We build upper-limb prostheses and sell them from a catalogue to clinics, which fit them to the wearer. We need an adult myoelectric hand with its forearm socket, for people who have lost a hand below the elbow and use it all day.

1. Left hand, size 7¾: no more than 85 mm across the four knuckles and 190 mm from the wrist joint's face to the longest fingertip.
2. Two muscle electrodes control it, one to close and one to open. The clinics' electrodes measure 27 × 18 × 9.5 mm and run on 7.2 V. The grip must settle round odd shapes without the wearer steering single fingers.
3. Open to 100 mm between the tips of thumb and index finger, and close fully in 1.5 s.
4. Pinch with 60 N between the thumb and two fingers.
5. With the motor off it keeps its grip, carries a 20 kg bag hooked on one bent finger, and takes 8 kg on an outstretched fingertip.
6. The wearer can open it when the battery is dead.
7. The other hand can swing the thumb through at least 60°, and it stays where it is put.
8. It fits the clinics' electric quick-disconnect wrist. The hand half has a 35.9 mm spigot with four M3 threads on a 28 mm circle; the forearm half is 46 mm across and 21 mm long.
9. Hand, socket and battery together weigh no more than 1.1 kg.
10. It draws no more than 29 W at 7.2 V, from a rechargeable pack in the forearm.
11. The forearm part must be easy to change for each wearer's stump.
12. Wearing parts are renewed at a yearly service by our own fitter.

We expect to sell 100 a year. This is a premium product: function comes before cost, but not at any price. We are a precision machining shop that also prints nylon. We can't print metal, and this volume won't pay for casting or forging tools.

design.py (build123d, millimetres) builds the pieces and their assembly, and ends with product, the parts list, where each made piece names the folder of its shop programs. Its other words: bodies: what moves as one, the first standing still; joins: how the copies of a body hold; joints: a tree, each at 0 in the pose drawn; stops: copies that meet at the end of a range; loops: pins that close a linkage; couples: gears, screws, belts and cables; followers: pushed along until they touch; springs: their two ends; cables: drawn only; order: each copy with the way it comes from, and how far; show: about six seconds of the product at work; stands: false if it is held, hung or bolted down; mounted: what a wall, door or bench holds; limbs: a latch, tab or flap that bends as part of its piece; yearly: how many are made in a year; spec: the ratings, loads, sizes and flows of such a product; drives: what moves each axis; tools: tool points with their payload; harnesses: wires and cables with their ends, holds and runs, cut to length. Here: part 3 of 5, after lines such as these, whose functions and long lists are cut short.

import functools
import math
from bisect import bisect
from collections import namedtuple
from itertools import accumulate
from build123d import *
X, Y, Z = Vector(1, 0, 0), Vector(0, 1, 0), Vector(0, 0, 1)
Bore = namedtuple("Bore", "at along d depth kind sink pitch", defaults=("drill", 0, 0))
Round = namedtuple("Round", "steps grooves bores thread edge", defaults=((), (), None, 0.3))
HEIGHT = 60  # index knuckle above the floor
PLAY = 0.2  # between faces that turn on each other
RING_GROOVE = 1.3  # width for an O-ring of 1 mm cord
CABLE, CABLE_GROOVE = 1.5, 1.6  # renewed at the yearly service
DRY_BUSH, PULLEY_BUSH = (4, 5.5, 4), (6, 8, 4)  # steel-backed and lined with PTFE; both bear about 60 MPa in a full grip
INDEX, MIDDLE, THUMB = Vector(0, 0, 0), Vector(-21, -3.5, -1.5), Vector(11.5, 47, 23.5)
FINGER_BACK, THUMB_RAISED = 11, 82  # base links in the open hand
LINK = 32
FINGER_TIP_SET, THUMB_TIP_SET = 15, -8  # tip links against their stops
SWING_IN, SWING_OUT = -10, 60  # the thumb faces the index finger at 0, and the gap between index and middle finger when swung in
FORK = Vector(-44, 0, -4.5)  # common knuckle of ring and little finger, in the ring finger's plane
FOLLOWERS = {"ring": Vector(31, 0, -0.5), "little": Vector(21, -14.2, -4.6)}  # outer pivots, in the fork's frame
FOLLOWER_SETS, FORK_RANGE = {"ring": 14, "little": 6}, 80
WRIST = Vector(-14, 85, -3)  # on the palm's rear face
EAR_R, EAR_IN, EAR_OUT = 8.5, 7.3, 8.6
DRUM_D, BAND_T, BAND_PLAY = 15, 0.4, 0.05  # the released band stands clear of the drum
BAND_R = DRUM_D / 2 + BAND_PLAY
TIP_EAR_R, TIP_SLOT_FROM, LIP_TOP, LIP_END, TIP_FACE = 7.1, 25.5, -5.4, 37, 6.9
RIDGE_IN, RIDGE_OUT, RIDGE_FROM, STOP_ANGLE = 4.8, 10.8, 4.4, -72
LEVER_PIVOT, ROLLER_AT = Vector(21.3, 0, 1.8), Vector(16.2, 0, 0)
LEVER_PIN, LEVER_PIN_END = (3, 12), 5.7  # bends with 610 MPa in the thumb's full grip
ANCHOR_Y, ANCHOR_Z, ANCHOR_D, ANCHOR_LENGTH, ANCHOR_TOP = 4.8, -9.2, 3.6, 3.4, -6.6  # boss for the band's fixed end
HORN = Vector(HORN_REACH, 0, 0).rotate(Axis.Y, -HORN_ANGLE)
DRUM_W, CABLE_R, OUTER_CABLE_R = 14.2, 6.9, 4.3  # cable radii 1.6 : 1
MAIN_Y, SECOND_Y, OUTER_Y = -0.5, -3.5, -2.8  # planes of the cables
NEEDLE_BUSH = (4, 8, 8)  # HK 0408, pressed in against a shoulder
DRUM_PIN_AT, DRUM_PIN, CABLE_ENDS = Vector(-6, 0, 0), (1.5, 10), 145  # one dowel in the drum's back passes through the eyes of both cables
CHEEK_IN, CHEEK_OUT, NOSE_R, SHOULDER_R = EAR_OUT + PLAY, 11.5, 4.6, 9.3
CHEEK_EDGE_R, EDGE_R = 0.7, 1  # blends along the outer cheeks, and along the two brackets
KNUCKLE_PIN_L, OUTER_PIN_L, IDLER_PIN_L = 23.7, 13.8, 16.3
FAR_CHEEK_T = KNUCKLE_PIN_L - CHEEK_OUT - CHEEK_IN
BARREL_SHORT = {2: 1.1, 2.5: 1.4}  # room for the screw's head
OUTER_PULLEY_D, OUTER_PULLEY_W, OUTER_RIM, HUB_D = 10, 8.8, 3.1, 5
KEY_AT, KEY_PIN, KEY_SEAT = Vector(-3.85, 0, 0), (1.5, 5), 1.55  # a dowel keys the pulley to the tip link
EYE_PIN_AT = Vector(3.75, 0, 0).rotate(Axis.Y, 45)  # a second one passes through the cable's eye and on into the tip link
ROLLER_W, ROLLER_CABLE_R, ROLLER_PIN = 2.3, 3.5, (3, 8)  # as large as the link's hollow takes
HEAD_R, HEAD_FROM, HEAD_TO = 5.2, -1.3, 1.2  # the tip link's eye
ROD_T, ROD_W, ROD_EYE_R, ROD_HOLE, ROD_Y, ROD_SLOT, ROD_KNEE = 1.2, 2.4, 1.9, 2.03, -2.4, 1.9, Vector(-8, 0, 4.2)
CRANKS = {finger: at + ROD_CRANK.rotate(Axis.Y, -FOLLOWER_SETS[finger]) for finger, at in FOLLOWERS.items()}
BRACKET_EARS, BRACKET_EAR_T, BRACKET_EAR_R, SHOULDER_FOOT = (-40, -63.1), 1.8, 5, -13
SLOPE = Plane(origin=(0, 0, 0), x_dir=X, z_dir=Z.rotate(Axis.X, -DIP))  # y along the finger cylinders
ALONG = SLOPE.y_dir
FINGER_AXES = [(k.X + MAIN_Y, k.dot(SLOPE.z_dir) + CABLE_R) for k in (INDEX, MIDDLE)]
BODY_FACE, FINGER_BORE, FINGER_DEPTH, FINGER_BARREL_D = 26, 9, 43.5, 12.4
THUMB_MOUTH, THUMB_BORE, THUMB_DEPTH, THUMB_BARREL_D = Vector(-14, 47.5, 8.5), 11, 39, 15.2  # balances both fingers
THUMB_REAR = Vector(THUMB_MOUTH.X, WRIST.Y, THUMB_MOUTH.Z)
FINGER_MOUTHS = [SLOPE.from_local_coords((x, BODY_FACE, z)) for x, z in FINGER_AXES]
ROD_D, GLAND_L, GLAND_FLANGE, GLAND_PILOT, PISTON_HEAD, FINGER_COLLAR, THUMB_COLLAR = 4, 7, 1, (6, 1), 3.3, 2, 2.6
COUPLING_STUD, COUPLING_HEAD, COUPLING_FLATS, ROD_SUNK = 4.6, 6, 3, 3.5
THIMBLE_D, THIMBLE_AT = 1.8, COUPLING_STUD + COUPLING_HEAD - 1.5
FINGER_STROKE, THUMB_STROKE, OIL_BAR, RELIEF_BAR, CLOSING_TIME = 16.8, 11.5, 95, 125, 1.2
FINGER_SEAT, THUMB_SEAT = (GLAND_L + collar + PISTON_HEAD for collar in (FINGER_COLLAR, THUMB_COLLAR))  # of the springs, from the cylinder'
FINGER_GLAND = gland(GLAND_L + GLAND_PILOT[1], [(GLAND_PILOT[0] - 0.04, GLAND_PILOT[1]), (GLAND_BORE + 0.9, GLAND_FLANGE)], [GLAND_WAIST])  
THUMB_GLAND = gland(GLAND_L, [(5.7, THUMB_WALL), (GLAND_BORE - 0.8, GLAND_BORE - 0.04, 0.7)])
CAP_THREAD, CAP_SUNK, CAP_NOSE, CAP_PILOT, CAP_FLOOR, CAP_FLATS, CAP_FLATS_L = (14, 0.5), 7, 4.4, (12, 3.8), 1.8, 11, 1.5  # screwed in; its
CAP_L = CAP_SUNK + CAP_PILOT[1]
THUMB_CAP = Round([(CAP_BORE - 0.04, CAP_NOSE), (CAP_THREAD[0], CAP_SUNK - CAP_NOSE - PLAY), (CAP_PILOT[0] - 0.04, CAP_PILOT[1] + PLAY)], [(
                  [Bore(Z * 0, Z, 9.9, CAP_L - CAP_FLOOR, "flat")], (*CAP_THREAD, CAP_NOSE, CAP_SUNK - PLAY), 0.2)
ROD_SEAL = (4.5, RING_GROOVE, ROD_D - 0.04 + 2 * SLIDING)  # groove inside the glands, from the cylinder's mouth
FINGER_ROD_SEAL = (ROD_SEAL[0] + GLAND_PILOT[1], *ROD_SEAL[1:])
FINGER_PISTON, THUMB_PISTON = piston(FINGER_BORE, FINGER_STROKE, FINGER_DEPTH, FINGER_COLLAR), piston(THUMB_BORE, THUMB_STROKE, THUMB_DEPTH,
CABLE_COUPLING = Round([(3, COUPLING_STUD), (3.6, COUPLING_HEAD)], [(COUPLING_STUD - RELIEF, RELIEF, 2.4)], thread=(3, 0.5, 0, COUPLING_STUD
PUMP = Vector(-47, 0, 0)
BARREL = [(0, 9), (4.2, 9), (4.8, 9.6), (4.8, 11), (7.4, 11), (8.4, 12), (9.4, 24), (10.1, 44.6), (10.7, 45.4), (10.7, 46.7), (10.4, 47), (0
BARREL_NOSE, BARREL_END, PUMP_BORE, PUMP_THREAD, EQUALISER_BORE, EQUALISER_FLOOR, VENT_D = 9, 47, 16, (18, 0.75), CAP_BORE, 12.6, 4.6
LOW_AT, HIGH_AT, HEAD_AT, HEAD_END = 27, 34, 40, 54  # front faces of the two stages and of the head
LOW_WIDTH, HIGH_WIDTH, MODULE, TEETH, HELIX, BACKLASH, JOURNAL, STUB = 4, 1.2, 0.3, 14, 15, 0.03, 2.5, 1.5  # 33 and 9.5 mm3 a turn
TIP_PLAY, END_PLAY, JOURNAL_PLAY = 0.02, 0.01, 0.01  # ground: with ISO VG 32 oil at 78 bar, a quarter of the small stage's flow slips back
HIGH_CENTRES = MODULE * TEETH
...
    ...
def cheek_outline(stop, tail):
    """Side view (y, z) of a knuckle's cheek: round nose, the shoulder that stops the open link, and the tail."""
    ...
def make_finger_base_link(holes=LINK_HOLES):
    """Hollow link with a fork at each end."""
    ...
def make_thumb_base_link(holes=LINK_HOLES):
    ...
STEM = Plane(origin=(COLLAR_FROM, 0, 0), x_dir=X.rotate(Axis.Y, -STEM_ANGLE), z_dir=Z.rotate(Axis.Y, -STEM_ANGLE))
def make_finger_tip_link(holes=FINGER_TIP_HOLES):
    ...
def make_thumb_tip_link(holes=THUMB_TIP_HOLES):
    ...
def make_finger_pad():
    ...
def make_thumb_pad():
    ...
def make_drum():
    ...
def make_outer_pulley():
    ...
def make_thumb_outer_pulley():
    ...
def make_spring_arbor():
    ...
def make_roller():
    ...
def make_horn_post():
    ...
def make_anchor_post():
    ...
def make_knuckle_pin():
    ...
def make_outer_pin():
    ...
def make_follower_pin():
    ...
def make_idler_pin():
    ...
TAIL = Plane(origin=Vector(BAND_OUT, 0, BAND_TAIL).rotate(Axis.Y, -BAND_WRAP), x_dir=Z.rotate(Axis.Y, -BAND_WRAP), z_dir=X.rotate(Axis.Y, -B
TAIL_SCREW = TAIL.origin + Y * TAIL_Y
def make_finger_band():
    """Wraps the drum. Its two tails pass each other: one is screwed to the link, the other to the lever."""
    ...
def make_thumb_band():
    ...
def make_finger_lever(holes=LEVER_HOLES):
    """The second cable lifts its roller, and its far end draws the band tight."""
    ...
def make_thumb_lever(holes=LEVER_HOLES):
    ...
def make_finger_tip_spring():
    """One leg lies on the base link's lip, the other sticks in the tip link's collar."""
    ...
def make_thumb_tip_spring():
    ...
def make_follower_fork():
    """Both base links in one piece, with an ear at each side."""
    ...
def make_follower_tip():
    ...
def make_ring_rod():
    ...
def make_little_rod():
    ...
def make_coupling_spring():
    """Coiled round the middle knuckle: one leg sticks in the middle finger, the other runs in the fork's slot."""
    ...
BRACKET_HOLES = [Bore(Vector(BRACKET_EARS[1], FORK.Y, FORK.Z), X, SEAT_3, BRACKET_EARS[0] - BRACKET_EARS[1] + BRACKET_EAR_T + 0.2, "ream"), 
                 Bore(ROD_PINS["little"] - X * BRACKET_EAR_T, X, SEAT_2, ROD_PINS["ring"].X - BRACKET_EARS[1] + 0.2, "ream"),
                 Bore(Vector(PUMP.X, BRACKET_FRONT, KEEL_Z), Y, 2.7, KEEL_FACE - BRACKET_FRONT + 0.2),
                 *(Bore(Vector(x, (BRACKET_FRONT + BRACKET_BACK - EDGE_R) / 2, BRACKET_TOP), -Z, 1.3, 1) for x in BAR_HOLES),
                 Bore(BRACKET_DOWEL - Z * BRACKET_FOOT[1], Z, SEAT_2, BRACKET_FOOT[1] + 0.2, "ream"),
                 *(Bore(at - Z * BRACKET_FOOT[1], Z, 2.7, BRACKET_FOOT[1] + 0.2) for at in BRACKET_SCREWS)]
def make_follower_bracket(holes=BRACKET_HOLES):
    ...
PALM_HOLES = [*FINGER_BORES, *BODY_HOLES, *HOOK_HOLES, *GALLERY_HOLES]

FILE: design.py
def make_palm_body(holes=PALM_HOLES):
    """Three cylinders, pump barrel and valve bores in one piece."""
    with BuildPart() as middle:
        for mouth in FINGER_MOUTHS:
            add(rod(mouth - ALONG * 2, ALONG, FINGER_DEPTH, FINGER_BARREL_D))
        for spans in SLOPED_BLOCKS:
            add(soft_block(*spans))
        split(bisect_by=Plane(origin=FINGER_MOUTHS[0], z_dir=ALONG), keep=Keep.TOP)
    with BuildPart() as part:
        with BuildSketch(Plane(origin=PUMP)):
            add(outline(BARREL))
        revolve(axis=Axis(PUMP, Y))
        for y in BUMPS:
            with BuildSketch(Plane(origin=PUMP + Y * y, x_dir=Y, z_dir=X.rotate(Axis.Y, -BUMP_ANGLE)).offset(PUMP_BORE / 2)):
                Rectangle(BUMP, BUMP, rotation=45)
            extrude(amount=BUMP_R - PUMP_BORE / 2, taper=33)
        for spans in BODY_BLOCKS:
            add(soft_block(*spans))
        for spans in FILLS:
            add(block(*spans))
        add(block(PAD_X, (FOOT_Y[0], RELEASE.Y), (PAD_Z, BELLY)))  # square edges, so that the thumb bracket's foot bears on the seat's whole width
        extrude(Plane.XY.offset(UPPER_Z) * outline(VALVE_FOOT), amount=KEEL_Z - UPPER_Z)
        add(middle.part)
        add(rod(THUMB_MOUTH, Y, WRIST.Y - THUMB_MOUTH.Y, THUMB_BARREL_D))
        with BuildLine() as pipe:
            FilletPolyline(*PIPE, radius=PIPE_BEND)
        with BuildSketch(Plane(origin=PIPE[0], x_dir=Y, z_dir=X)):
            Circle(PIPE_D / 2)
            Rectangle(PIPE_D, PIPE[0].Z - BELLY, align=(Align.CENTER, Align.MAX))
        sweep(path=pipe.line)
        add(rod(RETAINING, -Y, VALVE_DEPTH + 1.5, VALVE_BOSS_D))
        add(rod(FILLER, FILLER_WAY, 28.5, FILLER_NECK))
        with BuildSketch(Plane(origin=DECK_POST)):
            Circle(DECK_POST_D / 2)
            Rectangle(DECK_POST_D, DECK_POST_D / 2, align=(Align.CENTER, Align.MIN))
        extrude(amount=DECK_POST_H)
        add(rod(RELEASE, -X, RELEASE.X - RELEASE_BACK.X, RELEASE_BOSS_D))
        for k, neighbour in BOSSED.items():
            mouth, end, plug = PASSAGES[k]
            face = Plane(origin=mouth, z_dir=end - mouth)
            with BuildSketch(face):
                if neighbour is None:
                    Circle(plug / 2 + BOSS_WALL)
                else:
                    SlotCenterPoint(tuple(face.to_local_coords((mouth + neighbour) / 2))[:2], (0, 0), plug + 2 * BOSS_WALL)
            extrude(amount=10)
        with BuildSketch(Plane.XZ.offset(-WRIST.Y)):  # flange for the wrist plate
            add(outline(REAR_FLANGE))
            with Locations(*WRIST_SCREWS):
                Circle(REAR_LUG_R)
        extrude(amount=REAR_FLANGE_T)
        with BuildSketch(Plane.XZ.offset(REAR_FLANGE_T - WRIST.Y)):  # rib from the cylinder, between the two upper screws
            hub, end = Vector(THUMB_REAR.X, THUMB_REAR.Z), (Vector(WRIST_SCREWS[0]) + Vector(WRIST_SCREWS[1])) / 2
            SlotCenterPoint((hub + end) / 2, end, REAR_RIB[0])
        extrude(amount=REAR_RIB[1])
        add(rod(THUMB_REAR - Y * REAR_FLANGE_T, -Y, REAR_COLLAR[1], REAR_COLLAR[0], THUMB_BARREL_D - 0.2))
        for at in BOARD_POSTS:
            add(rod(Vector(*at, BOARD_Z), Z, BELLY - BOARD_Z + 1, POST_D))
        add(rod(PUMP + Y * (HEAD_END - 1), Y, 40, MOTOR_ROOM), mode=Mode.SUBTRACT)
        for valve in (RETAINING, LOCKING):
            add(rod(valve, Y, COIL_ROOM[1], COIL_ROOM[0]), mode=Mode.SUBTRACT)
        add(block((RETAINING.X, RETAINING.X + COIL_ROOM[0] / 2), (RETAINING.Y, RETAINING.Y + COIL_ROOM[1]), (UPPER_Z, DECK)), mode=Mode.SUBTRACT)
        for hook, knuckle in zip(HOOKS, (INDEX, MIDDLE)):
            with BuildSketch(Plane.XY.offset(SPRING_ROOF + knuckle.Z)):
                with Locations((hook.X, hook.Y - 17.5)):
                    SlotCenterToCenter(25, SPRING_ROOM, rotation=90)
            extrude(amount=-12, mode=Mode.SUBTRACT)
        drill(holes)
    return part.part


def soft_block(xs, ys, zs):
    """A block whose lengthwise edges are rounded."""
    with BuildPart() as part:
        add(block(xs, ys, zs))
        fillet(part.edges().filter_by(Axis.Y), BLOCK_R)
    return part.part


def across_slope(s):
    """A plane square to the finger cylinders, looking toward the fingers; its y is the height on the slope."""
    return Plane(origin=ALONG * s, x_dir=X, z_dir=-ALONG)


def make_knuckle_frame(holes=FRAME_HOLES):
    """Three cheeks, two hoops and two rod guides on a plate that traps the glands."""
    cheek = cheek_outline(180 + FINGER_BACK - STOP_ANGLE, [*CHEEK_TAIL, polar(NOSE_R, 80)])
    with BuildPart() as outer:
        extrude(Plane.YZ * cheek, amount=CHEEK_OUT, both=True)
        fillet(outer.edges().group_by(Axis.X)[-1], CHEEK_EDGE_R)
        with BuildSketch():
            add(outline(OUTER_CHEEK_PLAN))
        extrude(amount=12, both=True, mode=Mode.INTERSECT)
    with BuildPart() as inner:
        extrude(Plane(origin=MIDDLE, x_dir=Y, z_dir=X) * cheek, amount=-CHEEK_OUT)
        with BuildSketch(Plane(origin=(MIDDLE.X, 0, 0))):
            add(outline(INNER_CHEEK_PLAN))
        extrude(amount=12, both=True, mode=Mode.INTERSECT)
        add(rod(MIDDLE - X * (CHEEK_IN + INNER_CHEEK_T), -X, COIL_BOSS_L, COIL_BOSS_D))
    with BuildPart() as part:
        with BuildSketch(across_slope(BODY_FACE + 2)):
            with Locations(*FINGER_AXES):
                Circle(FINGER_BARREL_D / 2)
            with Locations(*((x, z) for x, z, m in FRAME_SCREWS)):
                Circle(FRAME_LUG_R)
            add(outline(FRAME_WEB))
        extrude(amount=FRAME_T + 2)
        add(outer.part)
        add(inner.part)
        extrude(Plane(origin=MIDDLE + X * CHEEK_IN, x_dir=Y, z_dir=X) * cheek, amount=INDEX.X - MIDDLE.X - 2 * CHEEK_IN)
        for knuckle, (x, z), mouth in zip((INDEX, MIDDLE), FINGER_AXES, FINGER_MOUTHS):
            add(rod(mouth - ALONG * FRAME_T, -ALONG, BODY_FACE - FRAME_T - GUIDE_AT, GUIDE_ROOT, GUIDE_D))
            with BuildSketch(across_slope(HOOP_AT + HOOP_DEPTH + knuckle.dot(ALONG))):
                for inset, mode in ((0, Mode.ADD), (HOOP_T, Mode.SUBTRACT)):
                    with Locations((knuckle.X, z + HOOP_ABOVE - 10)):
                        RectangleRounded(2 * (CHEEK_IN + HOOP_T + 0.3 - inset), 20 - 2 * inset, HOOP_CORNER - inset, mode=mode)
                    with Locations((x, z + 0.4)):
                        Circle(HOOP_BUMP - inset, mode=mode)
                with Locations((knuckle.X, z - 3)):
                    Rectangle(30, 20, align=(Align.CENTER, Align.MAX), mode=Mode.SUBTRACT)
            extrude(amount=HOOP_DEPTH)
        with BuildSketch(across_slope(HOOP_AT + HOOP_DEPTH)):  # the hoops' common foot
            with Locations(((INDEX.X + MIDDLE.X) / 2, 3.6)):
                Rectangle(INDEX.X - MIDDLE.X - 2 * CHEEK_IN, 3)
        extrude(amount=HOOP_DEPTH - MIDDLE.dot(ALONG))
        with BuildSketch(Plane.XY.offset(AXLE_SEAT)):  # seat of the flat pulley's axle
            SlotCenterPoint((FLAT_PULLEY_AT.X + 2, FLAT_PULLEY_AT.Y), (FLAT_PULLEY_AT.X, FLAT_PULLEY_AT.Y), AXLE_BOSS_D)
        extrude(amount=-7.7)
        split(bisect_by=across_slope(BODY_FACE), keep=Keep.TOP)
        drill(holes)
    return part.part


def make_pulley_hood(holes=HOOD_HOLES):
    """Covers the thumb's rod, and props the top of the flat pulley's axle against the cylinder."""
    with BuildPart() as part:
        with BuildSketch(Plane(origin=(THUMB_MOUTH.X, 0, THUMB_MOUTH.Z))):
            add(outline(HOOD_TUBE))
        revolve(axis=Axis(THUMB_MOUTH, -Y), revolution_arc=180)
        with BuildSketch(Plane(origin=(THUMB_MOUTH.X, 0, DECK))):
            add(outline([*HOOD_TUBE[1:-1], *((-r, y) for r, y in HOOD_TUBE[-2:0:-1])]))
        extrude(amount=THUMB_MOUTH.Z - DECK)
        with BuildSketch(Plane.XY.offset(HOOD_Z)):
            with Locations((FLAT_PULLEY_AT.X, FLAT_PULLEY_AT.Y)):
                Circle(HOOD_R)
            add(outline(HOOD_WEB))
        extrude(amount=HOOD_T)
        with BuildSketch(Plane(origin=HOOD_FOOT)):
            Circle(HOOD_FOOT_R)
            Rectangle(5, 2 * HOOD_FOOT_R, align=(Align.MIN, Align.CENTER))
        extrude(amount=HOOD_FOOT_T)
        add(rod(Vector(FLAT_PULLEY_AT.X, FLAT_PULLEY_AT.Y, HOOD_Z), -Z, 6, 2 * HOOD_R + 1), mode=Mode.SUBTRACT)
        with BuildSketch(Plane.XY.offset(DECK)):  # clears the filler's neck
            add(outline(HOOD_NOTCH))
        extrude(amount=12, mode=Mode.SUBTRACT)
        drill(holes)
    return part.part


def make_flat_pulley():
    return turned(FLAT_PULLEY)


def make_pulley_axle():
    return turned(PULLEY_AXLE)


def make_filler_cap():
    return turned(FILLER_CAP)


# ================================================================ thumb mount
def swing_room(front, rear, out=CHEEK_OUT + 1):
    return block((SWING.X, out), (front, rear), (SWING.Z - SWING_ROOM, SWING.Z + SWING_ROOM))


def make_thumb_yoke(holes=YOKE_HOLES):
    stop = 180 - THUMB_RAISED + STOP_ANGLE
    with BuildPart() as part:
        extrude(Plane.YZ.offset(CHEEK_IN) * cheek_outline(stop, [*YOKE_TAIL, polar(NOSE_R, 215)]), amount=CHEEK_OUT - CHEEK_IN)
        fillet([e for e in part.edges().group_by(Axis.X)[-1] if e.center().Y > SWING_FRONT + 1 and e.center().Z > SWING.Z + 1], CHEEK_EDGE_R)
        add([swing_room(-30, PACK_TO), swing_room(BARREL_TO, 30)], mode=Mode.SUBTRACT)
        add(rod(SWING + Y * PACK_TO, Y, BARREL_TO - PACK_TO, 2 * SWING_R))
        with BuildSketch(SIDE.offset(-BARREL_TO)):
            add(outline(YOKE_WEB))
        extrude(amount=BARREL_TO - WEB_FROM)
        add(rod(X * CHEEK_IN, -X, 2 * CHEEK_IN, 2 * YOKE_HOOP_R[0]), mode=Mode.SUBTRACT)
        extrude(Plane.YZ.offset(-CHEEK_IN) * cheek_outline(-40, [YOKE_BEAM[-2], *(polar(YOKE_HOOP_R[0] + 0.5, a) for a in range(280, 218, -20)), polar(NOSE_R, 190)]), amount=-FAR_CHEEK_T)
        with BuildSketch(Plane.YZ.offset(-CHEEK_IN - FAR_CHEEK_T)):  # hoop round the drum, thicker behind the idler
            Circle(YOKE_HOOP_R[1])
            add(outline([(0, 0), *(polar(20, a) for a in YOKE_HOOP_ANGLES)]), mode=Mode.INTERSECT)
            add(outline(YOKE_BEAM))
            Circle(YOKE_HOOP_R[0], mode=Mode.SUBTRACT)
        extrude(amount=2 * CHEEK_IN + FAR_CHEEK_T)
        with BuildSketch(Plane.YZ.offset(IDLER_FACE - IDLER_PIN_L)):  # inner lug for the idler's pin
            with Locations((IDLER_AT.Y, IDLER_AT.Z)):
                Circle(IDLER_LUG_R)
            add(outline([(IDLER_AT.Y - 1.6, IDLER_AT.Z + 2.5), *YOKE_BEAM[1:3], *((y, IDLER_AT.Z - IDLER_LUG_R) for y in (WEB_FROM, IDLER_AT.Y))]))
        extrude(amount=IDLER_FROM - PLAY - IDLER_FACE + IDLER_PIN_L)
        neck = rod(FILLER + FILLER_WAY * 9, FILLER_WAY, 16, FILLER_NECK + 3 * PLAY)  # which the inner cheek comes down on
        add(to_mount(neck).rotate(Axis(SWING, Y), -SWING_IN), mode=Mode.SUBTRACT)
        drill(holes)
    return part.part


def to_mount(shape):
    return shape.moved(MOUNT.inverse())


THUMB_BRACKET_HOLES = [*SWING_HOLES, *(h._replace(at=Plane(MOUNT).to_local_coords(h.at), along=Plane(MOUNT).to_local_coords(THUMB + h.along)) for h in FOOT_HOLES + FOOT_SEATS)]


def make_thumb_bracket(holes=THUMB_BRACKET_HOLES):
    """The plate at the palm's edge, with the fixed knuckles of the swing hinge; its foot is screwed under the palm."""
    with BuildPart() as foot:
        add(to_mount(block((FOOT_FROM, 20), FOOT_Y, (PAD_Z - FOOT_T, PAD_Z))))
        split(bisect_by=Plane.YZ.offset(CHEEK_OUT - 1), keep=Keep.BOTTOM)
    with BuildSketch(Plane.YZ.offset(CHEEK_IN)) as plate:
        add(outline(PLATE_OUTLINE))
        fillet([v for v in plate.vertices() if v.Y < SWING.Z - 1 or v.X < SWING_FRONT - 1], 1.6)
    with BuildPart() as leg:
        extrude(plate.sketch, amount=-CHEEK_IN)
        split(bisect_by=Plane.XY.offset(SWING.Z - 0.5), keep=Keep.BOTTOM)
        add(block((0, CHEEK_IN), (PACK_FROM, SWING_REAR[0]), (SWING.Z - SWING_ROOM, 0)), mode=Mode.SUBTRACT)
        add(rod(SWING + Y * SWING_FRONT, Y, PACK_FROM - SWING_FRONT, 2 * SWING_R - PLAY))
        add(to_mount(block((LEG_FROM, 20), (0, FOOT_Y[1]), (PAD_Z - 1, THUMB.Z))), mode=Mode.INTERSECT)
    with BuildPart() as part:
        extrude(plate.sketch, amount=CHEEK_OUT - CHEEK_IN)
        fillet([e for e in part.edges().group_by(Axis.X)[-1] if e.center().Y < SWING_FRONT - 1 or e.center().Z < SWING.Z - 1], EDGE_R)
        add(swing_room(PACK_TO, SWING_REAR[0], CHEEK_OUT).rotate(Axis(SWING, Y), SWING_OUT), mode=Mode.SUBTRACT)  # the ramp that stops the yoke's cheek
        add([swing_room(PACK_FROM, PACK_TO + PLAY), rod(SWING + Y * PACK_TO, Y, SWING_REAR[0] - PACK_TO, 2 * SWING_ROOM - 0.04)], mode=Mode.SUBTRACT)
        add(leg.part)
        add(rod((0, PACK_FROM + ROOT_RELIEF / 5, SWING.Z - SWING_ROOM + ROOT_RELIEF / 2 - 0.05), X, CHEEK_OUT, ROOT_RELIEF), mode=Mode.SUBTRACT)
        with BuildSketch(Plane(origin=SWING + Y * SWING_REAR[1], x_dir=X, z_dir=-Y)):  # rear knuckle, with the stop for the opposed thumb
            Circle(SWING_R)
            with Locations(Rot(0, 0, -SWING_IN)):
                add(outline([(CHEEK_IN - SWING.X, 0), (CHEEK_IN - SWING.X, 7), (-1, 7), polar(SWING_R, 155)]))
        extrude(amount=SWING_REAR[1] - SWING_REAR[0])
        add(foot.part)
        drill(holes)
    return part.part


def make_idler_pulley():
    return turned(IDLER)


def keyed_washer(key):
    with BuildPart() as part:
        with BuildSketch():
            Circle(SWING_R)
            add(outline(key))
            Circle(WASHER_BORE / 2, mode=Mode.SUBTRACT)
        extrude(amount=WASHER_T)
    return part.part


def make_friction_washer():
    return keyed_washer(WASHER_TAB)


def make_friction_shim():
    """The steel partner of the bronze washer, keyed to the bracket."""
    return keyed_washer(SHIM_FOOT)


def make_swing_screw():
    return pivot(SWING_SCREW)


# ================================================================ cylinders, pump and valves
def sealed_gland(piece, groove):
    with BuildPart() as part:
        add(turned(piece))
        add(rod(Z * groove[0], Z, *groove[1:]), mode=Mode.SUBTRACT)
    return part.part


def make_finger_gland():
    return sealed_gland(FINGER_GLAND, FINGER_ROD_SEAL)


def make_thumb_gland():
    return sealed_gland(THUMB_GLAND, ROD_SEAL)


def make_thumb_cap():
    return with_flats(THUMB_CAP, CAP_FLATS, CAP_L - CAP_FLATS_L, CAP_FLATS_L)


def make_finger_piston():
    return turned(FINGER_PISTON)


def make_thumb_piston():
    return turned(THUMB_PISTON)


def make_cable_coupling():
    with BuildPart() as slot:
        with BuildSketch(Plane.XY.offset(THIMBLE_AT)):
            with Locations((0, THIMBLE_D / 2 + COUPLING_HEAD / 2)):
                SlotOverall(COUPLING_HEAD, CABLE, rotation=90)
        revolve(axis=Axis(Z * THIMBLE_AT, X))
        with BuildSketch(Plane.XZ):
            with Locations((0, THIMBLE_AT)):
                SlotCenterToCenter(THIMBLE_D + CABLE, CABLE, rotation=90)
        extrude(amount=COUPLING_FLATS, both=True, mode=Mode.INTERSECT)
    with BuildPart() as part:
        add(with_flats(CABLE_COUPLING, COUPLING_FLATS, COUPLING_STUD, COUPLING_HEAD))
        add(slot.part, mode=Mode.SUBTRACT)
    return part.part


def make_equaliser():
    return turned(EQUALISER)


def make_pump_head():
    return turned(PUMP_HEAD, HEAD_HOLES)


def make_motor_flange():
    return turned(MOTOR_FLANGE, FLANGE_HOLES)


def chamber_d(centres):
    return centres + 2 * MODULE + TIP_PLAY


def pump_stage(length, width, centres):
    with BuildPart() as part:
        add(turned(pump_plate(length, width), plate_holes(length, width, centres)))
        with BuildSketch(Plane.XY.offset(length)):
            with Locations((0, 0), (0, centres)):
                Circle(chamber_d(centres) / 2)
        extrude(amount=-width, mode=Mode.SUBTRACT)
    return part.part


def make_low_stage():
    return pump_stage(*LOW_STAGE)


def make_high_stage():
    return pump_stage(*HIGH_STAGE)


def gear_blank(gear):
    tip = MODULE * (TEETH / math.cos(math.radians(gear.helix)) + 2)
    return Round([(JOURNAL - JOURNAL_PLAY, gear.front + END_PLAY / 2), (tip, gear.width - END_PLAY), (JOURNAL - JOURNAL_PLAY, gear.rear + END_PLAY / 2)], edge=0)


def pump_gear(gear, laps=()):
    """Involute teeth of 20 degrees, on their shaft. laps: (z, side) where half of the shaft is cut away."""
    slant = math.cos(math.radians(gear.helix))
    pitch_r, pressure = MODULE * TEETH / slant / 2, math.atan(math.tan(math.radians(20)) / slant)
    base_r, root_r, tip_r = pitch_r * math.cos(pressure), pitch_r - 1.25 * MODULE, pitch_r + MODULE

    def flank(r, tooth, side):
        roll = math.acos(min(base_r / r, 1))
        half = math.pi / 2 / TEETH - BACKLASH / 2 / pitch_r + math.tan(pressure) - pressure - math.tan(roll) + roll
        return polar(r, 360 * tooth / TEETH + side * math.degrees(half))

    (journal, front), (_, width), (_, rear) = gear_blank(gear).steps
    with BuildSketch(Plane.XY.offset(front)) as teeth:
        with BuildLine():
            for k in range(TEETH):
                for side in (-1, 1):
                    Line(flank(root_r, k, side), flank(base_r, k, side))
                    ThreePointArc(*(flank(r, k, side) for r in (base_r, pitch_r, tip_r)))
                ThreePointArc(flank(tip_r, k, -1), flank(tip_r, k, 0), flank(tip_r, k, 1))
                Line(flank(root_r, k, 1), flank(root_r, k + 1, -1))
        make_face()
    with BuildPart() as part:
        if gear.helix:
            add(Solid.extrude_linear_with_rotation(teeth.sketch.face(), Z * front, Z * width, math.degrees(width * math.tan(math.radians(gear.helix)) / pitch_r)))
        else:
            extrude(teeth.sketch, amount=width)
        Cylinder(journal / 2, front + width + rear, align=FROM_BASE)
        for z, side in laps:
            add(block((-2, 2), sorted((-0.02 * side, 2 * side)), (z, z + LAP)), mode=Mode.SUBTRACT)
    return part.part


LOW_LAPS, HIGH_LAPS = [(sum(LOW_DRIVER[:3]) - LAP, -1)], [(0, 1), (sum(HIGH_DRIVER[:3]) - LAP, 1)]


def make_helical_driver():
    return pump_gear(LOW_DRIVER, LOW_LAPS)


def make_helical_idler():
    return pump_gear(LOW_IDLER)


def make_spur_driver():
    return pump_gear(HIGH_DRIVER, HIGH_LAPS)


def make_spur_idler():
    return pump_gear(HIGH_IDLER)


def make_valve_sleeve():
    return turned(VALVE_SLEEVE)


def make_valve_pole():
    return pivot(VALVE_POLE)

def make_poppet():
    return turned(POPPET)


def make_changeover_spool():
    return turned(CHANGEOVER_SPOOL)


def make_release_spool():
    return turned(RELEASE_SPOOL)


def make_release_bush():
    return turned(RELEASE_BUSH)


# ================================================================ coil springs, at their fitted lengths
BALL_SPRING_X = BALL_X - math.sqrt(BALL_D ** 2 - (RELEASE_SPRING[1] - 2 * RELEASE_SPRING[0]) ** 2) / 2
FITTED = {"finger": FINGER_DEPTH + 0.5 - FINGER_SEAT, "thumb": THUMB_DEPTH + 0.5 - THUMB_SEAT, "release": BALL_SPRING_X - RELEASE_BACK.X - PLUG_L[4],
          "equaliser": EQUALISER_AT + 2 - EQUALISER_FLOOR, "changeover": CHANGEOVER_NOSE + CHANGEOVER_LIFT, "valve": POPPET_POCKET + POPPET_LIFT}


def coil(spring, length):
    return tube(spring[1] - 2 * spring[0], spring[1], length)


def make_knuckle_spring():
    return coil(KNUCKLE_SPRING, HOOKED)


def make_finger_piston_spring():
    return coil(FINGER_PISTON_SPRING, FITTED["finger"])


def make_thumb_piston_spring():
    return coil(THUMB_PISTON_SPRING, FITTED["thumb"])


def make_equaliser_spring():
    return coil(EQUALISER_SPRING, FITTED["equaliser"])


def make_changeover_spring():
    return coil(CHANGEOVER_SPRING, FITTED["changeover"])


def make_release_spring():
    return coil(RELEASE_SPRING, FITTED["release"])


def make_valve_spring():
    return coil(VALVE_SPRING, FITTED["valve"])


# ================================================================ wrist, board and socket
def make_wrist_plate():
    with BuildPart() as part:
        add(turned(WRIST_PLATE, WRIST_HOLES))
        add(rod(SCALLOP_AT, Z, SCALLOP_DEPTH, SCALLOP_D), mode=Mode.SUBTRACT)
    return part.part


def board_outline(z, grown, xs=BOARD_X, ys=BOARD_Y):
    with BuildSketch(Plane.XY.offset(z)) as board:
        with Locations((sum(xs) / 2, sum(ys) / 2)):
            RectangleRounded(xs[1] - xs[0] + 2 * grown, ys[1] - ys[0] + 2 * grown, BOARD_R + grown)
    return board.sketch


def make_board():
    with BuildPart() as part:
        extrude(board_outline(0, 0), amount=BOARD_T)
        with Locations(*BOARD_POSTS):
            Hole(1.1)
    return part.part


def make_junction_board():
    with BuildPart() as part:
        extrude(board_outline(0, 0, JUNCTION_X, JUNCTION_Y), amount=JUNCTION_T)
        with Locations(*JUNCTION_POSTS):
            Hole(1.1)
        with Locations(*((JUNCTION_X[0] + NANO_MOUTH - NANO_PEG, y) for pins in JUNCTION_HEADERS.values() for y in pins)):
            Hole(NANO_PEG_D / 2)
    return part.part


def make_back_cover():
    """A tray over the board."""
    with BuildPart() as part:
        extrude(board_outline(COVER_RIM, COVER_GAP + COVER_T), amount=-COVER_RIM - COVER_DEPTH - COVER_T)
        fillet(part.edges().group_by(Axis.Z)[0], 1.5)
        extrude(board_outline(COVER_RIM, COVER_GAP), amount=-COVER_RIM - COVER_DEPTH, mode=Mode.SUBTRACT)
        for at in BOARD_POSTS:
            add(rod(Vector(*at), -Z, COVER_DEPTH, POST_D + 0.6))
        with BuildSketch(Plane(origin=BUTTON - Z * COVER_DEPTH)):
            for d, mode in ((BUTTON_D + 1.6, Mode.ADD), (BUTTON_D, Mode.SUBTRACT)):
                RectangleRounded(d, d, 1, mode=mode)
                Rectangle(TONGUE, d, align=(Align.MAX, Align.CENTER), mode=mode)
        extrude(amount=-COVER_T, mode=Mode.SUBTRACT)
        add(rod(BUTTON - Z * COVER_DEPTH, Z, COVER_DEPTH - SWITCH_H - BUTTON_GAP, 2.5))
        add(rod(BUTTON - Z * (COVER_DEPTH + COVER_T), -Z, 0.8, BUTTON_D - 1, BUTTON_D - 2.5))
        drill([Bore(Vector(*at, -COVER_DEPTH - COVER_T), Z, 2.4, 5, "drill", 4.6) for at in BOARD_POSTS])
    return part.part


def brim():
    """What is cut away for the bend of the elbow."""
    with BuildPart() as cut:
        with BuildSketch(SIDE) as side:
            add(outline(BRIM))
            fillet([v for v in side.vertices() if -60 < v.Y < 50], BRIM_R)
        extrude(amount=110, both=True)
    return cut.part.rotate(Axis((0, -15, 0), X), -BRIM_ROLL)


EPICONDYLES = [(Vector(EPICONDYLE, SOCKET_ROWS[-2][1] - 2.4, 6), Y), (Vector(EPICONDYLE, SOCKET_ROWS[-2][2] + 0.3, -14), -Y)]  # the liner's screws


def make_socket():
    with BuildPart() as saddles:
        add([block(SADDLE_X, (-60, 60), zs) for zs in SADDLE_ZS])
        add(skin(LINER_ROWS, -SADDLE_PLAY, start=LINER_DOME), mode=Mode.SUBTRACT)
    with BuildPart() as part:
        add(skin(SOCKET_ROWS))
        add(skin(SOCKET_ROWS, SOCKET_WALL) - block((-10, SEAT_LENGTH), (-50, 50), (-50, 50)) - saddles.part, mode=Mode.SUBTRACT)
        add(block((SEAM_AT, SEAM_AT + SEAM_W), (-50, 50), (-50, 50)) - skin(SOCKET_ROWS, SEAM_DEPTH), mode=Mode.SUBTRACT)
        add(rod(-X, X, UNIT_LENGTH + 1, UNIT_D + 0.2), mode=Mode.SUBTRACT)
        add(brim(), mode=Mode.SUBTRACT)
        for at, way in EPICONDYLES:
            add(rod(at, way, 3, 9, 16))
        add(rod(JACK, JACK_WAY, *JACK_BOSS))
        drill([*(Bore(at, way, 3.4, 6, "drill", 6.8) for at, way in EPICONDYLES), Bore(JACK, JACK_WAY, 8.3, 5, "flat")])
    return part.part


def electrode_places():
    return [Pos(at) * Rot(0, 0, turn) * Pos(0, side * ELECTRODE[1] / 2) for (at, turn), side in zip(ELECTRODES_AT, (-1, 1))]


def stump_room():
    """The liner's inside. Each electrode lies flush in a flat land, which runs out into the wall without a step."""
    with BuildPart() as room:
        add(skin(STUMP_ROWS, LINER_WALL, start=LINER_DOME))
        for (at, turn), inward in zip(ELECTRODES_AT, (Y, -Y)):
            split(bisect_by=Plane(origin=at, z_dir=inward.rotate(Axis.Z, turn)), keep=Keep.TOP)
    return room.part


def make_liner():
    """The cup for the stump, with a frame for each electrode and a cradle for the battery."""
    length, width, height = BATTERY
    with BuildPart() as part:
        add(skin(LINER_ROWS, start=LINER_DOME))
        with BuildSketch(Plane(origin=BATTERY_AT, x_dir=Y, z_dir=X)):
            RectangleRounded(width + 2 * CRADLE_WALL, height + 2 * CRADLE_WALL, 4.5)
        extrude(amount=length / 2 + LINER_DOME)
        with BuildSketch(Plane(origin=BATTERY_AT, x_dir=Y, z_dir=X)):
            RectangleRounded(width + 0.2, height + 0.2, 3)
        extrude(amount=length / 2, mode=Mode.SUBTRACT)
        with BuildSketch(JUNCTION):  # two posts and a rest for the junction board
            with Locations(*JUNCTION_POSTS):
                Circle(POST_D / 2 + 0.5)
            with Locations((JUNCTION_X[0] + 2, 2)):
                Circle(1.5)
        extrude(amount=-JUNCTION_STAND)
        with Locations(*electrode_places()):
            Box(ELECTRODE[0] + 4, ELECTRODE[1] - 2, ELECTRODE[2] + 4)
        for at, way in EPICONDYLES:
            add(rod(at + way * LINER_PAD, way, LINER_INSERT, 9))
        add(stump_room(), mode=Mode.SUBTRACT)
        with Locations(*electrode_places()):
            Box(ELECTRODE[0] + 0.2, ELECTRODE[1] + 6, ELECTRODE[2] + 0.2, mode=Mode.SUBTRACT)
        add(brim(), mode=Mode.SUBTRACT)
        add(brim().moved(Pos(LINER_TRIM)), mode=Mode.SUBTRACT)  # lower in the crook of the elbow
        drill([*LINER_HOLES, *(Bore(JUNCTION.from_local_coords(at), Z, 3, JUNCTION_STAND, "flat") for at in JUNCTION_POSTS)])
    return part.part


LINER_HOLES = [Bore(at, way, 4, LINER_PAD + LINER_INSERT + 0.5, "flat") for at, way in EPICONDYLES]  # blind, for heat-set inserts


# ================================================================ bought parts
HEADS = {"ISO4762": {1.6: (3, 1.6, 1.5), 2: (3.8, 2, 1.5), 2.5: (4.5, 2.5, 2), 3: (5.5, 3, 2.5)},  # across, high, key
         "ISO10642": {2: (4.48, 1.24, 1.3), 2.5: (5.6, 1.55, 1.5), 3: (6.72, 1.86, 2)},
         "ISO7380": {2.5: (4.7, 1.4, 1.5)}, "ISO4026": {2.5: (0, 0, 1.3), 3: (0, 0, 1.5), 4: (0, 0, 2)}}


def make_screw(standard, d, length):
    across, high, key = HEADS[standard][d]
    top = high if standard in ("ISO4762", "ISO7380") else 0
    with BuildPart() as part:
        add(rod(Z * 0, -Z, length, d))
        chamfer(part.edges().sort_by(Axis.Z)[0], 0.12 * d)
        if standard == "ISO10642":
            add(rod(Z * 0, -Z, high, across, d))
        elif top:
            Cylinder(across / 2, high, align=FROM_BASE)
            fillet(part.edges().sort_by(Axis.Z)[-1], 1.15 if standard == "ISO7380" else 0.1 * d)
        with BuildSketch(Plane.XY.offset(top)):
            RegularPolygon(key / 2, 6, major_radius=False)
        extrude(amount=-0.42 * d, mode=Mode.SUBTRACT)
    return part.part


def make_dowel(d, length):
    return turned(Round([(d, length)], edge=d / 10))


def make_needle_bush():
    bore, d, length = NEEDLE_BUSH
    return turned(Round([(d, length)], bores=[Bore(Z * 0, Z, bore, length + 1)], edge=0.6))


@functools.cache
def make_insert(d, length):
    with BuildPart() as part:
        add(rod(Z * 0, -Z, length, d + 1))
        Hole(d / 2)
    return part.part


def make_o_ring(bore):
    with BuildPart() as part:
        Torus((bore + 1) / 2, 0.5)
    return part.part


def make_disc_spring():
    """As fitted; its inner rim stands on z = 0."""
    bore, d, thickness = DISC_SPRING
    with BuildPart() as part:
        with BuildSketch(Plane.XZ):
            add(outline([(bore / 2, 0), (d / 2, DISC_FITTED - thickness), (d / 2, DISC_FITTED), (bore / 2, thickness)]))
        revolve(axis=Axis.Z)
    return part.part


def make_ball():
    with BuildPart() as part:
        Sphere(BALL_D / 2)
    return part.part


def make_clip():
    with BuildPart() as part:
        add(tube(3.2, 7, 0.6))
        add(block((0, 4), (-1.35, 1.35), (0, 1)), mode=Mode.SUBTRACT)
    return part.part


def make_motor():
    with BuildPart() as part:
        Cylinder(MOTOR_D / 2, MOTOR_L, align=FROM_BASE)
        fillet(part.edges().sort_by(Axis.Z)[-1], 1.5)
        add(rod(Z * 0, -Z, MOTOR_PILOT[1], MOTOR_PILOT[0] - 0.02))
        add(tube(MOTOR_D - 0.6, MOTOR_D + 1, 0.6).moved(Pos(0, 0, MOTOR_L - 7)), mode=Mode.SUBTRACT)  # seam of the brush cap
        add(block((MOTOR_D / 2 - 1, MOTOR_D / 2 + OUTLET_H), (-2.5, 2.5), (LEADS_AT, LEADS_AT + 2.5)).rotate(Axis.Z, -SENSOR_ANGLE))  # outlet of the flat cable
        drill([Bore(-Z * MOTOR_PILOT[1], Z, JOURNAL + 0.02, MOTOR_L - 1, "flat"), *(Bore(Y * (way * MOTOR_PCD / 2), Z, 2, 3.5, "flat") for way in (1, -1))])
    return part.part


def make_motor_shaft():
    front = MOTOR_LAP_AT + FLOAT - MOTOR_AT
    with BuildPart() as part:
        add(rod(Z * front, Z, MOTOR_L - 2.1 - front, JOURNAL - 0.02))
        add(block((-2, 2), (-2, 0.02), (front, front + LAP)), mode=Mode.SUBTRACT)
    return part.part


def make_wrist_plug():
    """The hand's half of the quick disconnect; z = 0 lies on the floor of the wrist plate's recess."""
    recess = WRIST_PLATE.bores[0]
    with BuildPart() as part:
        add(turned(Round([(recess.d - 0.1, recess.depth + 0.2), (PLUG_D, PLUG_LENGTH)], edge=0.5)))
        drill([*(Bore(at, Z, 3, 6, "flat") for at in PLUG_SCREWS), Bore(Z * (recess.depth + 0.2 + PLUG_LENGTH), -Z, 7.1, 13, "flat")])
    return part.part


def make_wrist_unit():
    """The socket's half: lamination ring, detent and the coaxial plug."""
    with BuildPart() as part:
        add(turned(Round([(UNIT_D, UNIT_LENGTH), (COAX_D, COAX_LENGTH)], bores=[Bore(Z * 0, Z, PLUG_D + 0.08, PLUG_LENGTH - 0.25, "flat")], edge=0.5)))
        add(rod(Z * 2, Z, PLUG_LENGTH, 7))
        plug, at, recess = UNIT_SOCKET
        with Locations(at + Z * (UNIT_LENGTH + COAX_LENGTH - recess[2])):
            Box(*recess, align=FROM_BASE, mode=Mode.SUBTRACT)
    return part.part


def make_battery():
    with BuildPart() as part:
        Box(*BATTERY)
        fillet(part.edges().filter_by(Axis.X), 3)
        with Locations(CHARGE_PLUG[1]):
            Box(*CHARGE_PLUG[2], align=FROM_BASE, mode=Mode.SUBTRACT)
    return part.part


def make_jack():
    with BuildPart() as part:
        for way, length, d in ((Z, 2, 10), (-Z, 8, 8), (-Z, JACK_L, 6.5)):
            add(rod(Z * 0, way, length, d))
        add(tube(2, 5.6, 10).moved(Pos(0, 0, -8)), mode=Mode.SUBTRACT)
    return part.part


def make_jack_nut():
    with BuildPart() as part:
        with BuildSketch():
            RegularPolygon(6.5, 6, major_radius=False)
            Circle(4, mode=Mode.SUBTRACT)
        extrude(amount=4)
    return part.part


def make_electrode():
    with BuildPart() as part:
        Box(*ELECTRODE)
        fillet(part.edges().filter_by(Axis.Y), 2)
        with Locations(*((x, ELECTRODE[1] / 2, 0) for x in (-9, 0, 9))):
            Box(4, 0.8, 12)
    return part.part


# ================================================================ where everything sits
LIFT = Pos(0, 0, HEIGHT)
AXLE, BACK = Rot(-90, 0, 0), Rot(90, 0, 0)  # turn a piece's z along +y, and along -y


def on(at, way, across=None):
    return LIFT * Location(Plane(origin=at, x_dir=across, z_dir=way))


def up(z):
    return Pos(0, 0, z)


def in_digits(at, way, links=None):
    """The places of a round piece in index, middle finger and, mirrored, in the thumb."""
    return [link * Location(Plane(origin=(at.X, side * at.Y, at.Z), x_dir=X if abs(way.Y) == 1 else Y, z_dir=(way.X, side * way.Y, way.Z))) for link, side in zip(links or LINKS, SIDES)]


def seated(place, piece, groove=0):
    """Where the O-ring lies in a groove of a turned piece."""
    return place * up(piece.grooves[groove][0] + RING_GROOVE / 2)


LINKS = [LIFT * place for place in DIGITS]
OUTERS = [link * Pos(LINK, 0, 0) for link in LINKS]
TIPS = [outer * Rot(0, -angle, 0) for outer, angle in zip(OUTERS, (FINGER_TIP_SET, FINGER_TIP_SET, THUMB_TIP_SET))]
OUTER_PULLEYS = in_digits(-Y * OUTER_PULLEY_W / 2, Y, TIPS)
FORK_AT = LIFT * Pos(FORK) * Rot(0, 0, -90)
YOKE_AT = LIFT * MOUNT
GLANDS = [*(on(mouth, ALONG, X) for mouth in FINGER_MOUTHS), on(THUMB_MOUTH, Y, X)]
PISTONS = [gland_at * up(ROD_SUNK - stroke) for gland_at, stroke in zip(GLANDS, (FINGER_STROKE, FINGER_STROKE, THUMB_STROKE))]
CAP_AT = on(THUMB_REAR, Y, X) * up(-CAP_SUNK)
PUMP_AT = on(PUMP, Y, X)
VALVES = [on(mouth, Y, X) for mouth in (RETAINING, LOCKING)]
KEEL_AT = on(PUMP + Z * KEEL_Z, Y, X)
RELEASE_AT = on(RELEASE - X * RELEASE.X, X)
SWING_AT = YOKE_AT * Pos(SWING) * BACK
IDLER_AXIS = YOKE_AT * Pos(IDLER_AT) * Rot(0, 90, 0)
WRIST_AT = on(WRIST, Y, X)
SOCKET_AT = on(Vector(WRIST.X, SOCKET_Y, WRIST.Z), Z, Y)
JACK_AT = SOCKET_AT * Location(Plane(origin=JACK, x_dir=Y, z_dir=-JACK_WAY))
JUNCTION_AT = SOCKET_AT * Location(JUNCTION)
UNDER_BOARD = LIFT * up(BOARD_Z - BOARD_T)
CLIP_TURNS = (Rot(0, 0, 90), Rot(0, 0, -90))
RECESS = WRIST_T - WRIST_PLATE.bores[0].depth
PLUGS = {m: [(a + (b - a).normalized() * PLUG_SUNK[m], (a - b).normalized()) for a, b, d in PASSAGES if d == m] for m in PLUG_L}

if __name__ == "__main__":
    screw, dowel, o_ring = functools.cache(make_screw), functools.cache(make_dowel), functools.cache(make_o_ring)
    base_link, drum, needle_bush, knuckle_pin, band, lever, roller = make_finger_base_link(), make_drum(), make_needle_bush(), make_knuckle_pin(), make_finger_band(), make_finger_lever(), make_roller()
    finger_tip_link, finger_pad, outer_pulley, outer_pin, tip_spring = make_finger_tip_link(), make_finger_pad(), make_outer_pulley(), make_outer_pin(), make_finger_tip_spring()
    horn_post, anchor_post, knuckle_spring, follower_tip, washer = make_horn_post(), make_anchor_post(), make_knuckle_spring(), make_follower_tip(), make_friction_washer()
    shim, disc_spring, dry_bush, valve_pole = make_friction_shim(), make_disc_spring(), tube(*DRY_BUSH), make_valve_pole()
    finger_gland, finger_piston, finger_spring, coupling = make_finger_gland(), make_finger_piston(), make_finger_piston_spring(), make_cable_coupling()
    valve_sleeve, poppet, valve_spring, valve_coil, clip = make_valve_sleeve(), make_poppet(), make_valve_spring(), tube(*COIL), make_clip()
    arbor = make_spring_arbor()
    assembly = Compound(children=[
        LIFT * make_palm_body(),  # Palm body-1
        LIFT * make_knuckle_frame(),  # Knuckle frame-1
        *[on(SLOPE.from_local_coords((x, BODY_FACE - FRAME_T, z)), -ALONG) * screw("ISO4762", 3, 8) for x, z, m in FRAME_SCREWS[:2]],  # Screw M3x8
        *[on(h.at, -Z) * screw("ISO4762", 3, 8) for h in FOOT_HOLES],  # Screw M3x8
        *[on(SLOPE.from_local_coords((x, BODY_FACE - FRAME_T, z)), -ALONG) * screw("ISO4762", 2.5, 8) for x, z, m in FRAME_SCREWS[2:]],  # Screw M2.5x8
        *[on((x, WRIST.Y - REAR_FLANGE_T, z), -Y) * screw("ISO4762", 2.5, 8) for x, z in WRIST_SCREWS],  # Screw M2.5x8
        *[on(*at) * screw("ISO4026", 2.5, PLUG_L[2.5]) for at in PLUGS[2.5]],  # Plug M2.5
        *[on(*at) * screw("ISO4026", 3, PLUG_L[3]) for at in PLUGS[3]],  # Plug M3
        *[on(*at) * screw("ISO4026", 4, PLUG_L[4]) for at in PLUGS[4]],  # Plug M4
        *[on(at + way * DOWEL_SUNK, -way) * dowel(*DOWEL) for at, way in DOWELS],  # Dowel
        on(FILLER, -FILLER_WAY) * make_filler_cap(),  # Filler cap-1
        on(FILLER, -FILLER_WAY) * Pos(FILLER_CAP.bores[0].at) * screw("ISO10642", 2.5, 6),  # Fill screw-1

        *[at * up(-GLAND_PILOT[1]) * finger_gland for at in GLANDS[:2]],  # Finger gland
        GLANDS[2] * make_thumb_gland(),  # Thumb gland-1
        *[at * finger_piston for at in PISTONS[:2]],  # Finger piston
        PISTONS[2] * make_thumb_piston(),  # Thumb piston-1
        *[at * up(FINGER_SEAT) * finger_spring for at in GLANDS[:2]],  # Finger piston spring
        GLANDS[2] * up(THUMB_SEAT) * make_thumb_piston_spring(),  # Thumb piston spring-1
        *[at * up(COUPLING_STUD) * Rot(180, 0, 0) * coupling for at in PISTONS],  # Cable coupling
        *[at * up(ROD_SEAL[0] + RING_GROOVE / 2) * o_ring(ROD_D) for at in GLANDS],  # Rod seal
        *[seated(at * up(-GLAND_PILOT[1]), FINGER_GLAND) * o_ring(8) for at in GLANDS[:2]],  # Gland seal
        seated(GLANDS[2], THUMB_GLAND) * o_ring(8),  # Gland seal-3
        *[seated(at, FINGER_PISTON) * o_ring(7) for at in PISTONS[:2]],  # Finger seal
        seated(PISTONS[2], THUMB_PISTON) * o_ring(9),  # Thumb seal-1
        CAP_AT * make_thumb_cap(),  # Thumb cap-1
        seated(CAP_AT, THUMB_CAP) * o_ring(10.5),  # Cap seal-1

        PUMP_AT * up(EQUALISER_FLOOR) * make_equaliser_spring(),  # Equaliser spring-1
        PUMP_AT * up(EQUALISER_AT) * make_equaliser(),  # Equaliser-1
        seated(PUMP_AT * up(EQUALISER_AT), EQUALISER) * o_ring(10.5),  # Equaliser seal-1
        PUMP_AT * up(LOW_AT) * make_low_stage(),  # Low stage-1
        PUMP_AT * up(HIGH_AT) * make_high_stage(),  # High stage-1
        PUMP_AT * up(HEAD_AT) * make_pump_head(),  # Pump head-1
        *[seated(PUMP_AT * up(y), PUMP_HEAD) * o_ring(14) for y in (LOW_AT, HIGH_AT, HEAD_AT)],  # Pump seal
        PUMP_AT * up(HIGH_AT - LOW_WIDTH - LOW_DRIVER.front) * make_helical_driver(),  # Helical driver-1
        PUMP_AT * Pos(0, LOW_CENTRES, HIGH_AT - LOW_WIDTH - LOW_IDLER.front) * Rot(0, 0, 180 / TEETH) * make_helical_idler(),  # Helical idler-1
        PUMP_AT * up(LAP_AT + FLOAT) * make_spur_driver(),  # Spur driver-1
        PUMP_AT * Pos(0, HIGH_CENTRES, HEAD_AT - HIGH_WIDTH - HIGH_IDLER.front) * Rot(0, 0, 180 / TEETH) * make_spur_idler(),  # Spur idler-1
        *[PUMP_AT * Pos(*at, LOW_AT) * Rot(180, 0, 0) * screw("ISO4762", 1.6, 16) for at in PUMP_BOLTS],  # Pump bolt
        PUMP_AT * Pos(*PUMP_DOWEL, HEAD_AT + 3 - 14) * dowel(2, 14),  # Pump dowel-1
        PUMP_AT * up(SEAL_AT) * tube(*SHAFT_SEAL),  # Shaft seal-1
        PUMP_AT * up(HEAD_END - FLANGE_NOSE) * make_motor_flange(),  # Motor flange-1
        *[PUMP_AT * Pos(0, h.at.Y, HEAD_END + 0.11) * Rot(180, 0, 0) * screw("ISO10642", 2, 5) for h in FLANGE_HOLES],  # Motor screw

        *[PUMP_AT * Location(Plane(origin=way * (FLANGE_NECK / 2 + 5) + Z * LOCK_Z, z_dir=way)) * screw("ISO4026", 2.5, 5) for way in LOCK_WAYS],  # Motor lock screw
        PUMP_AT * up(MOTOR_AT) * make_motor(),  # Motor-1
        PUMP_AT * up(MOTOR_AT) * make_motor_shaft(),  # Motor shaft-1

        *[at * up(-VALVE_NOSE) * valve_sleeve for at in VALVES],  # Valve sleeve
        *[at * up(POLE - VALVE_NOSE) * valve_pole for at in VALVES],  # Valve pole
        *[seated(at * up(-VALVE_NOSE), VALVE_SLEEVE) * o_ring(4.5) for at in VALVES],  # Valve seal
        *[at * up(-VALVE_DEPTH - POPPET_SUNK) * poppet for at in VALVES],  # Poppet
        *[at * up(POLE - VALVE_NOSE - FITTED["valve"]) * valve_spring for at in VALVES],  # Valve spring
        *[at * up(VALVE_COLLAR) * valve_coil for at in VALVES],  # Valve coil
        *[at * up(VALVE_COLLAR + COIL[2] + 0.02) * turn * clip for at, turn in zip(VALVES, CLIP_TURNS)],  # Coil clip
        KEEL_AT * up(CHANGEOVER_AT - CHANGEOVER_NOSE) * make_changeover_spool(),  # Changeover spool-1
        KEEL_AT * up(KEEL_FACE + PLUG_L[3]) * make_changeover_spring(),  # Changeover spring-1
        KEEL_AT * up(KEEL_FACE) * Rot(180, 0, 0) * screw("ISO4026", 3, PLUG_L[3]),  # Setting screw-1
        RELEASE_AT * up(SPOOL_X) * make_release_spool(),  # Release spool-1
        RELEASE_AT * up(RELEASE_SEAL_X - RING_GROOVE / 2) * o_ring(PUSH_ROD_D),  # Release seal-1
        RELEASE_AT * up(RELEASE_SEAL_X) * make_release_bush(),  # Release bush-1
        RELEASE_AT * up(BALL_X) * make_ball(),  # Release ball-1
        RELEASE_AT * up(BALL_SPRING_X - FITTED["release"]) * make_release_spring(),  # Release spring-1
        on(RELEASE_BACK, -X) * screw("ISO4026", 4, PLUG_L[4]),  # Relief screw-1
        on((RELEASE_PIN_X, RISER_Y, RELEASE.Z - 1.35), -Z) * dowel(2, 4),  # Release pin-1

        *[at * base_link for at in LINKS[:2]],  # Finger base link
        LINKS[2] * make_thumb_base_link(),  # Thumb base link-1
        *[at * drum for at in in_digits(-Y * DRUM_W / 2, Y)],  # Drum
        *[at * needle_bush for at in in_digits(-Y * NEEDLE_BUSH[2] / 2, Y)],  # Needle bush
        *[at * way * up(CHEEK_OUT - KNUCKLE_PIN_L) * knuckle_pin for at, way in zip(LINKS, (AXLE, BACK, BACK))],  # Knuckle pin
        *[at * band for at in LINKS[:2]],  # Finger band
        LINKS[2] * make_thumb_band(),  # Thumb band-1
        *[at * screw("ISO4762", 1.6, 3) for at in in_digits(Vector(BAND_R, ANCHOR_Y, ANCHOR_Z), -X)],  # Band screw
        *[at * screw("ISO4762", 1.6, 3) for at in in_digits(TAIL_SCREW - TAIL.z_dir * BAND_T, -TAIL.z_dir)],  # Band screw
        *[at * lever for at in LINKS[:2]],  # Finger lever
        LINKS[2] * make_thumb_lever(),  # Thumb lever-1
        *[at * dowel(*LEVER_PIN) for at in in_digits(LEVER_PIVOT + Y * LEVER_PIN_END, -Y)],  # Lever pin
        *[at * roller for at in in_digits(ROLLER_AT + Y * (OUTER_Y - ROLLER_W / 2), Y)],  # Roller
        *[at * dowel(*ROLLER_PIN) for at in in_digits(ROLLER_AT - Y * 4.4, Y)],  # Roller pin
        *[at * horn_post for at in in_digits(HORN - Y * EAR_OUT, Y)],  # Horn post
        *[on(hook - way * ANCHOR_REACH, way) * anchor_post for hook, way in zip(HOOKS, HOOK_WAYS)],  # Anchor post
        *[on(horn, hook - horn, (hook - horn).cross(X)) * up((SPAN - HOOKED) / 2) * knuckle_spring for horn, hook in zip(HORNS, HOOKS)],  # Knuckle spring
        *[at * outer_pin for at in in_digits(Vector(LINK, TIP_FACE - BARREL_SHORT[2]), -Y)],  # Outer pin
        *[at * screw("ISO10642", 2, 4) for at in in_digits(Vector(LINK, TIP_FACE), Y)],  # Outer screw
        *[at * outer_pulley for at in OUTER_PULLEYS[:2]],  # Outer pulley
        OUTER_PULLEYS[2] * make_thumb_outer_pulley(),  # Thumb outer pulley-1
        *[at * dowel(*DRUM_PIN) for at in in_digits(DRUM_PIN_AT - Y * DRUM_W / 2, Y)],  # Drum pin
        *[at * dowel(*KEY_PIN) for at in in_digits(EYE_PIN_AT - Y * OUTER_PULLEY_W / 2, Y, TIPS)],  # Eye pin
        *[at * arbor for at in in_digits(Y * HEAD_TO, Y, TIPS)],  # Spring arbor
        *[at * dowel(*KEY_PIN) for at in in_digits(KEY_AT + Y * HEAD_TO, -Y, TIPS)],  # Key pin
        *[at * tip_spring for at in OUTERS[:2]],  # Finger tip spring
        OUTERS[2] * make_thumb_tip_spring(),  # Thumb tip spring-1
        *[at * finger_tip_link for at in TIPS[:2]],  # Finger tip link
        TIPS[2] * make_thumb_tip_link(),  # Thumb tip link-1
        *[at * Location(STEM) * finger_pad for at in TIPS[:2]],  # Finger pad
        TIPS[2] * Location(STEM) * make_thumb_pad(),  # Thumb pad-1

        LIFT * make_follower_bracket(),  # Follower bracket-1
        *[on(h.at, -Z) * screw("ISO4762", 2.5, 8) for h in BRACKET_HOLES[-2:]],  # Screw M2.5x8
        FORK_AT * make_follower_fork(),  # Follower fork-1
        *[on((x, FORK.Y, FORK.Z), way) * dowel(3, 4) for x, way in ((BRACKET_EARS[0], X), (BRACKET_EARS[1] + BRACKET_EAR_T, -X))],  # Fork pin
        *[FORK_AT * Pos(at) * Rot(0, -FOLLOWER_SETS[finger], 0) * follower_tip for finger, at in FOLLOWERS.items()],  # Follower tip
        *[FORK_AT * Pos(at) * way * up(TIP_FACE - OUTER_PIN_L) * make_follower_pin() for at, way in zip(FOLLOWERS.values(), (AXLE, BACK))],  # Follower pin
        *[FORK_AT * Pos(at) * way * up(3 - TIP_FACE) * make_insert(2.5, 3) for at, way in zip(FOLLOWERS.values(), (AXLE, BACK))],  # Fork insert
        FORK_AT * Pos(0, FOLLOWERS["ring"].Y + ROD_Y + ROD_T / 2, 0) * BACK * make_ring_rod(),  # Ring rod-1
        FORK_AT * Pos(0, FOLLOWERS["little"].Y + ROD_Y + ROD_T / 2, 0) * BACK * make_little_rod(),  # Little rod-1
        on(BRACKET_HOLES[1].at, X) * dowel(2, 18),  # Rod pin-1
        *[FORK_AT * Pos(at) * AXLE * up(ROD_Y - 0.7) * dowel(2, 6) for at in CRANKS.values()],  # Crank pin
        LINKS[1] * make_coupling_spring(),  # Coupling spring-1

        LIFT * make_pulley_hood(),  # Pulley hood-1
        on(HOOD_FOOT + Z * HOOD_FOOT_T, Z) * screw("ISO4762", 2, 5),  # Screw M2x5
        LIFT * Pos(PULLEY_FOOT) * make_flat_pulley(),  # Flat pulley-1
        LIFT * Pos(FLAT_PULLEY_AT.X, FLAT_PULLEY_AT.Y, AXLE_SEAT - AXLE_SUNK) * make_pulley_axle(),  # Pulley axle-1
        LIFT * Pos(HOOD_HOLES[1].at) * screw("ISO7380", 2.5, 3),  # Pulley screw-1
        YOKE_AT * make_thumb_bracket(),  # Thumb bracket-1
        YOKE_AT * make_thumb_yoke(),  # Thumb yoke-1
        *[SWING_AT * up(k * WASHER_T - PACK_TO) * washer for k in range(0, WASHERS, 2)],  # Friction washer
        *[SWING_AT * up(k * WASHER_T - PACK_TO) * shim for k in range(1, WASHERS, 2)],  # Friction shim
        *[SWING_AT * at * disc_spring for at in (up(-BARREL_TO) * Rot(180, 0, 0), up(-DISCS_TO))],  # Disc spring
        YOKE_AT * Pos(SWING) * AXLE * up(DISCS_TO - SWING_SHANK) * make_swing_screw(),  # Swing screw-1
        IDLER_AXIS * up(IDLER_FROM) * make_idler_pulley(),  # Idler pulley-1
        IDLER_AXIS * up(IDLER_FACE - BARREL_SHORT[2.5]) * Rot(180, 0, 0) * make_idler_pin(),  # Idler pin-1
        IDLER_AXIS * up(IDLER_FACE) * screw("ISO10642", 2.5, 4),  # Idler screw-1
        *[IDLER_AXIS * up(IDLER_FROM + z) * dry_bush for z in (0, IDLER_L - DRY_BUSH[2])],  # Dry bush
        LIFT * Pos(PULLEY_FOOT) * tube(*PULLEY_BUSH),  # Pulley bush-1

        UNDER_BOARD * make_board(),  # Board-1
        UNDER_BOARD * make_back_cover(),  # Back cover-1
        *[UNDER_BOARD * Pos(*at, 0.06 - COVER_DEPTH - COVER_T) * Rot(180, 0, 0) * screw("ISO10642", 2, 8) for at in BOARD_POSTS],  # Cover screw
        WRIST_AT * make_wrist_plate(),  # Wrist plate-1
        *[WRIST_AT * Pos(at) * up(0.09) * Rot(180, 0, 0) * screw("ISO10642", 3, 8) for at in PLUG_SCREWS],  # Countersunk M3x8
